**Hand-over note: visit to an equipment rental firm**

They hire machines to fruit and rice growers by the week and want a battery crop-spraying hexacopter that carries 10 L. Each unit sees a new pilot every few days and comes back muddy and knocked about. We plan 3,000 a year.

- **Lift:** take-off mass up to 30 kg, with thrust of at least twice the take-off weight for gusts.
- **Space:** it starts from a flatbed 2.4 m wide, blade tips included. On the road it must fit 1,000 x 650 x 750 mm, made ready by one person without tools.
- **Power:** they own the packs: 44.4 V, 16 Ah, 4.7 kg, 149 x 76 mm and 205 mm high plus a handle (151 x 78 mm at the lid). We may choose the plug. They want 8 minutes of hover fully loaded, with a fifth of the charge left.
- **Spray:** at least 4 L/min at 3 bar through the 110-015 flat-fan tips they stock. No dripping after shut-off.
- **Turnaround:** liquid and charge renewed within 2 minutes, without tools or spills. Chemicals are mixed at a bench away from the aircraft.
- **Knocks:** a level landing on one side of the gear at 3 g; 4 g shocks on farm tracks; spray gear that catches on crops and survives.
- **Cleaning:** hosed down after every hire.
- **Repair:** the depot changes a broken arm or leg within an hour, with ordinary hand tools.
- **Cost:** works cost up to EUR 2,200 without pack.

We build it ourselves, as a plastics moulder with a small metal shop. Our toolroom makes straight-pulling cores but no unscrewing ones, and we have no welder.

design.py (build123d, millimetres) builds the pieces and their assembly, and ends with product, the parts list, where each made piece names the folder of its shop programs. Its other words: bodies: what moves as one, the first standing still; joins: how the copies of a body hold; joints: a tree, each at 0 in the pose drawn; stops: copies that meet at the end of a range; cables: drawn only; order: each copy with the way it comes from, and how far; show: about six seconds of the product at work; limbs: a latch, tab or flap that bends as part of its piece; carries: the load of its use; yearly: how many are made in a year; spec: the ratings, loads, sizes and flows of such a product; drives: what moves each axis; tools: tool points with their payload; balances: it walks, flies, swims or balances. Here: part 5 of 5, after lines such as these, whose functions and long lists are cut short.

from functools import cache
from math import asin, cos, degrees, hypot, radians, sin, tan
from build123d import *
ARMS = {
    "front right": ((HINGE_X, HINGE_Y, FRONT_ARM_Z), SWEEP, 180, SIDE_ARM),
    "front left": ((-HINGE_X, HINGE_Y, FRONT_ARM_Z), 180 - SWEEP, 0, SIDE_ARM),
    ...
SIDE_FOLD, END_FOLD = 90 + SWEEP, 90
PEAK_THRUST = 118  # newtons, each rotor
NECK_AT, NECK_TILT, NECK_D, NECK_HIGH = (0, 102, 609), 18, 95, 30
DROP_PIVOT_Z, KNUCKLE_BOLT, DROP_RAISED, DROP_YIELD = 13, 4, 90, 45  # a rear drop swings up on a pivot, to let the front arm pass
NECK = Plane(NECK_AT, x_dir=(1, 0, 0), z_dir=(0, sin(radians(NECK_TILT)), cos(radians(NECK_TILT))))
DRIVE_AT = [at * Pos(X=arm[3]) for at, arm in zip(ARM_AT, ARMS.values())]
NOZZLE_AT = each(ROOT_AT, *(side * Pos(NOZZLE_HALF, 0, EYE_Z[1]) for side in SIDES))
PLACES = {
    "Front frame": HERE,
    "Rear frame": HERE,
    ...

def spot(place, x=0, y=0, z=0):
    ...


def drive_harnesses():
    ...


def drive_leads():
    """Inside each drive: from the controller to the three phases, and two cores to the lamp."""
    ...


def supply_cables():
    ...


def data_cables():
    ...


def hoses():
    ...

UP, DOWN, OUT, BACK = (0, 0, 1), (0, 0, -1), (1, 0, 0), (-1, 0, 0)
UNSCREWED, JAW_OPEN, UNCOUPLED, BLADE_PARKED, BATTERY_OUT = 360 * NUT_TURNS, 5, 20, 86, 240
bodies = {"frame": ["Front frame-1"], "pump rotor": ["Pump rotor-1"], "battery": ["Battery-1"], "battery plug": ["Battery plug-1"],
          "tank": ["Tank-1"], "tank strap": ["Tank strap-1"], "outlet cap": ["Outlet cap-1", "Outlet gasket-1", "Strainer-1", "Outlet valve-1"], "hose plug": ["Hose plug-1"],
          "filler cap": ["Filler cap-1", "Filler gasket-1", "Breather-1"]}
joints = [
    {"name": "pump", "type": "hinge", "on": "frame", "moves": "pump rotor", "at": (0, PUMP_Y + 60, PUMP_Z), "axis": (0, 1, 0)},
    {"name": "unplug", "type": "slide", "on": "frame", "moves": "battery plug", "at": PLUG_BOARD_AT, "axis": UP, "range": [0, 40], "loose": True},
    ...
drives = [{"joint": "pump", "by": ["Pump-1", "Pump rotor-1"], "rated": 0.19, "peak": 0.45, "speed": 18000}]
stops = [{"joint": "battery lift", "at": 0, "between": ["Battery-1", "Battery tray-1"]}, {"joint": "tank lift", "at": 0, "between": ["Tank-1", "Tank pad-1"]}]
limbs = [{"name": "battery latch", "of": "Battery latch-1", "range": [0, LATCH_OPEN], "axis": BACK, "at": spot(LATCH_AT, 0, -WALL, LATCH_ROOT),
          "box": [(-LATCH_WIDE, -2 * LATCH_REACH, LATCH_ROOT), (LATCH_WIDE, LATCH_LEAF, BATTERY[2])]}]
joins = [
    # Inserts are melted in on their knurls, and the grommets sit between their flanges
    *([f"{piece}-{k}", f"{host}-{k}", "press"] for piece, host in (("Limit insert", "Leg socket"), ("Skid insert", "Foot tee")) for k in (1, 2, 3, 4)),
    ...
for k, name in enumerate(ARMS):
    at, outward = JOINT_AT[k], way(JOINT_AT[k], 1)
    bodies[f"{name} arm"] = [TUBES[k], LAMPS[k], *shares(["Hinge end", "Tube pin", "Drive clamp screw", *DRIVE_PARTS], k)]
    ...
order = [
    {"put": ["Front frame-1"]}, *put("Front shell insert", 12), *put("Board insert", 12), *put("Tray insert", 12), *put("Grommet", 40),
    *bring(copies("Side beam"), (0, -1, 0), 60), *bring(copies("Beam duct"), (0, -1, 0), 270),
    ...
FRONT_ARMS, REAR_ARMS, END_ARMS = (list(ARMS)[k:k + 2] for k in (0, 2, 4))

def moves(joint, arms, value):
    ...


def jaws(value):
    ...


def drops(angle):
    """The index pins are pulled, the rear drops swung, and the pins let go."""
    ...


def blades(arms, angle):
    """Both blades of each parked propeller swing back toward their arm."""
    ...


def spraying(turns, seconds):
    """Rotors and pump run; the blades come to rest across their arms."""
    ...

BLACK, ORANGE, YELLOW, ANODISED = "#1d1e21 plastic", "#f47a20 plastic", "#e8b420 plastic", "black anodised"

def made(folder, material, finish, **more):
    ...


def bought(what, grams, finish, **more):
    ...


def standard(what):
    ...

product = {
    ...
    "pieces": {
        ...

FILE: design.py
        "Plug board": made("plug_board", "FR4", "green plastic"),
        "Plug board screw": standard("ISO7380 M3x8"),
        "Battery socket": bought("anti-spark battery socket, male contacts, 180 A, 380 A for 30 s", 28, YELLOW),
        "Socket gasket": bought("self-adhesive closed-cell EPDM foam gasket for the socket, 3 thick", 1, "black rubber", material="foam"),
        "Battery plug": bought("anti-spark battery plug, female contacts, 180 A, 380 A for 30 s", 32, BLACK),
        "Inline plug": bought("XT60 plug pair 60 A", 8, YELLOW),
        "Inline signal plug": bought("keyed signal plug pair, 3 ways", 1, BLACK),
    },
    "bodies": bodies,
    "joins": joins,
    "joints": joints,
    "stops": stops,
    "limbs": limbs,
    "drives": drives,
    "balances": True,
    "tools": [{"on": "Tank-1", "at": [0, 0, 420], "payload_kg": 10}],
    # 44.4 V rail: 16 Ah battery (400 A, with its own cut-out); 75 A at hover, 333 A for the seconds of full thrust.
    #   Anti-spark plug and socket, 380 A peak; from the socket's cups one 8 AWG silicone pair through each beam (167 A peak a wire)
    #   to a pair of 180 A terminals on each side of the distribution board. Boards are varnished; the cups' heat-shrink is left out
    #   Each of the six drives: its 80 A controller, on an XT60 plug and a 12 AWG pair in its arm; 12 A at hover, 55 A peak (3.5 N m, 5800 rpm, 118 N).
    #   The lamp hangs on the controller. The rear and tail drives plug into power and signal leads that run through the beams.
    #   Pump: its own controller, on an XT60 plug and a pair through the left grommet; 2.5 A. Power module: an XT60 plug; 0.4 A.
    # 5 V rail: power module, 3 A, to the flight controller, and on through its data leads to radio, CAN hub, satellite receiver and flow meter.
    # The flight controller's eleven sockets: six drives and the pump (pulse width); the radio (SBUS and telemetry); the CAN hub, and through it
    #   the satellite receiver (position and heading); the flow meter, through the right grommet (dose, and empty tank); the power module (5 V, and
    #   the pack's voltage for the low-battery landing). A coaxial lead runs from the radio to each antenna.
    # There are no brakes, encoders or stop button: the radio's stop channel cuts the motors, and the battery's switch and plug isolate them.
    # In the arms the leads lie in braided sleeves
    "cables": [*drive_harnesses(), *drive_leads(), *supply_cables(), *data_cables(), *hoses()],

    "order": order,
    "show": [
        spraying(3, 2),
        {"move": {**moves("lock", ARMS, UNSCREWED), **blades(REAR_ARMS + END_ARMS, BLADE_PARKED)}, "seconds": 0.6},
        *drops(DROP_RAISED),
        {"move": {**moves("fold", REAR_ARMS, SIDE_FOLD), **moves("fold", END_ARMS, END_FOLD), **jaws(JAW_OPEN)}, "seconds": 0.9},
        {"move": blades(FRONT_ARMS, BLADE_PARKED), "seconds": 0.3},
        {"move": moves("fold", FRONT_ARMS, SIDE_FOLD), "seconds": 0.8},
        *drops(0),
        *drops(DROP_RAISED),
        {"move": moves("fold", FRONT_ARMS, 0), "seconds": 0.6},
        {"move": blades(FRONT_ARMS, 0), "seconds": 0.3},
        {"move": moves("fold", REAR_ARMS + END_ARMS, 0), "seconds": 0.7},
        *drops(0),
        {"move": {**moves("lock", ARMS, 0), **jaws(0), **blades(ARMS, 0)}, "seconds": 0.5},
        spraying(6, 2),
    ],
    "carries": [{"on": ["Tank-1"], "newtons": 100}],
    "spec": {
        "grams": 16900,
        "volts": 44.4,
        "loads": [{"on": f"Drive mount-{k + 1}", "newtons": PEAK_THRUST, "way": UP, "at": DRIVE_AT[k].position} for k in (0, 4)],
        "flows": [
            {"of": "water", "bar": 0, "in": NECK.offset(NECK_HIGH - 5).origin, "out": spot(PLACES["Elbow"][0], 21), "bore": 8},
            {"of": "water", "bar": 3.5, "in": spot(NOZZLE_AT[0], z=16), "out": spot(NOZZLE_AT[0], z=-48), "bore": 1},
        ],
    },
}
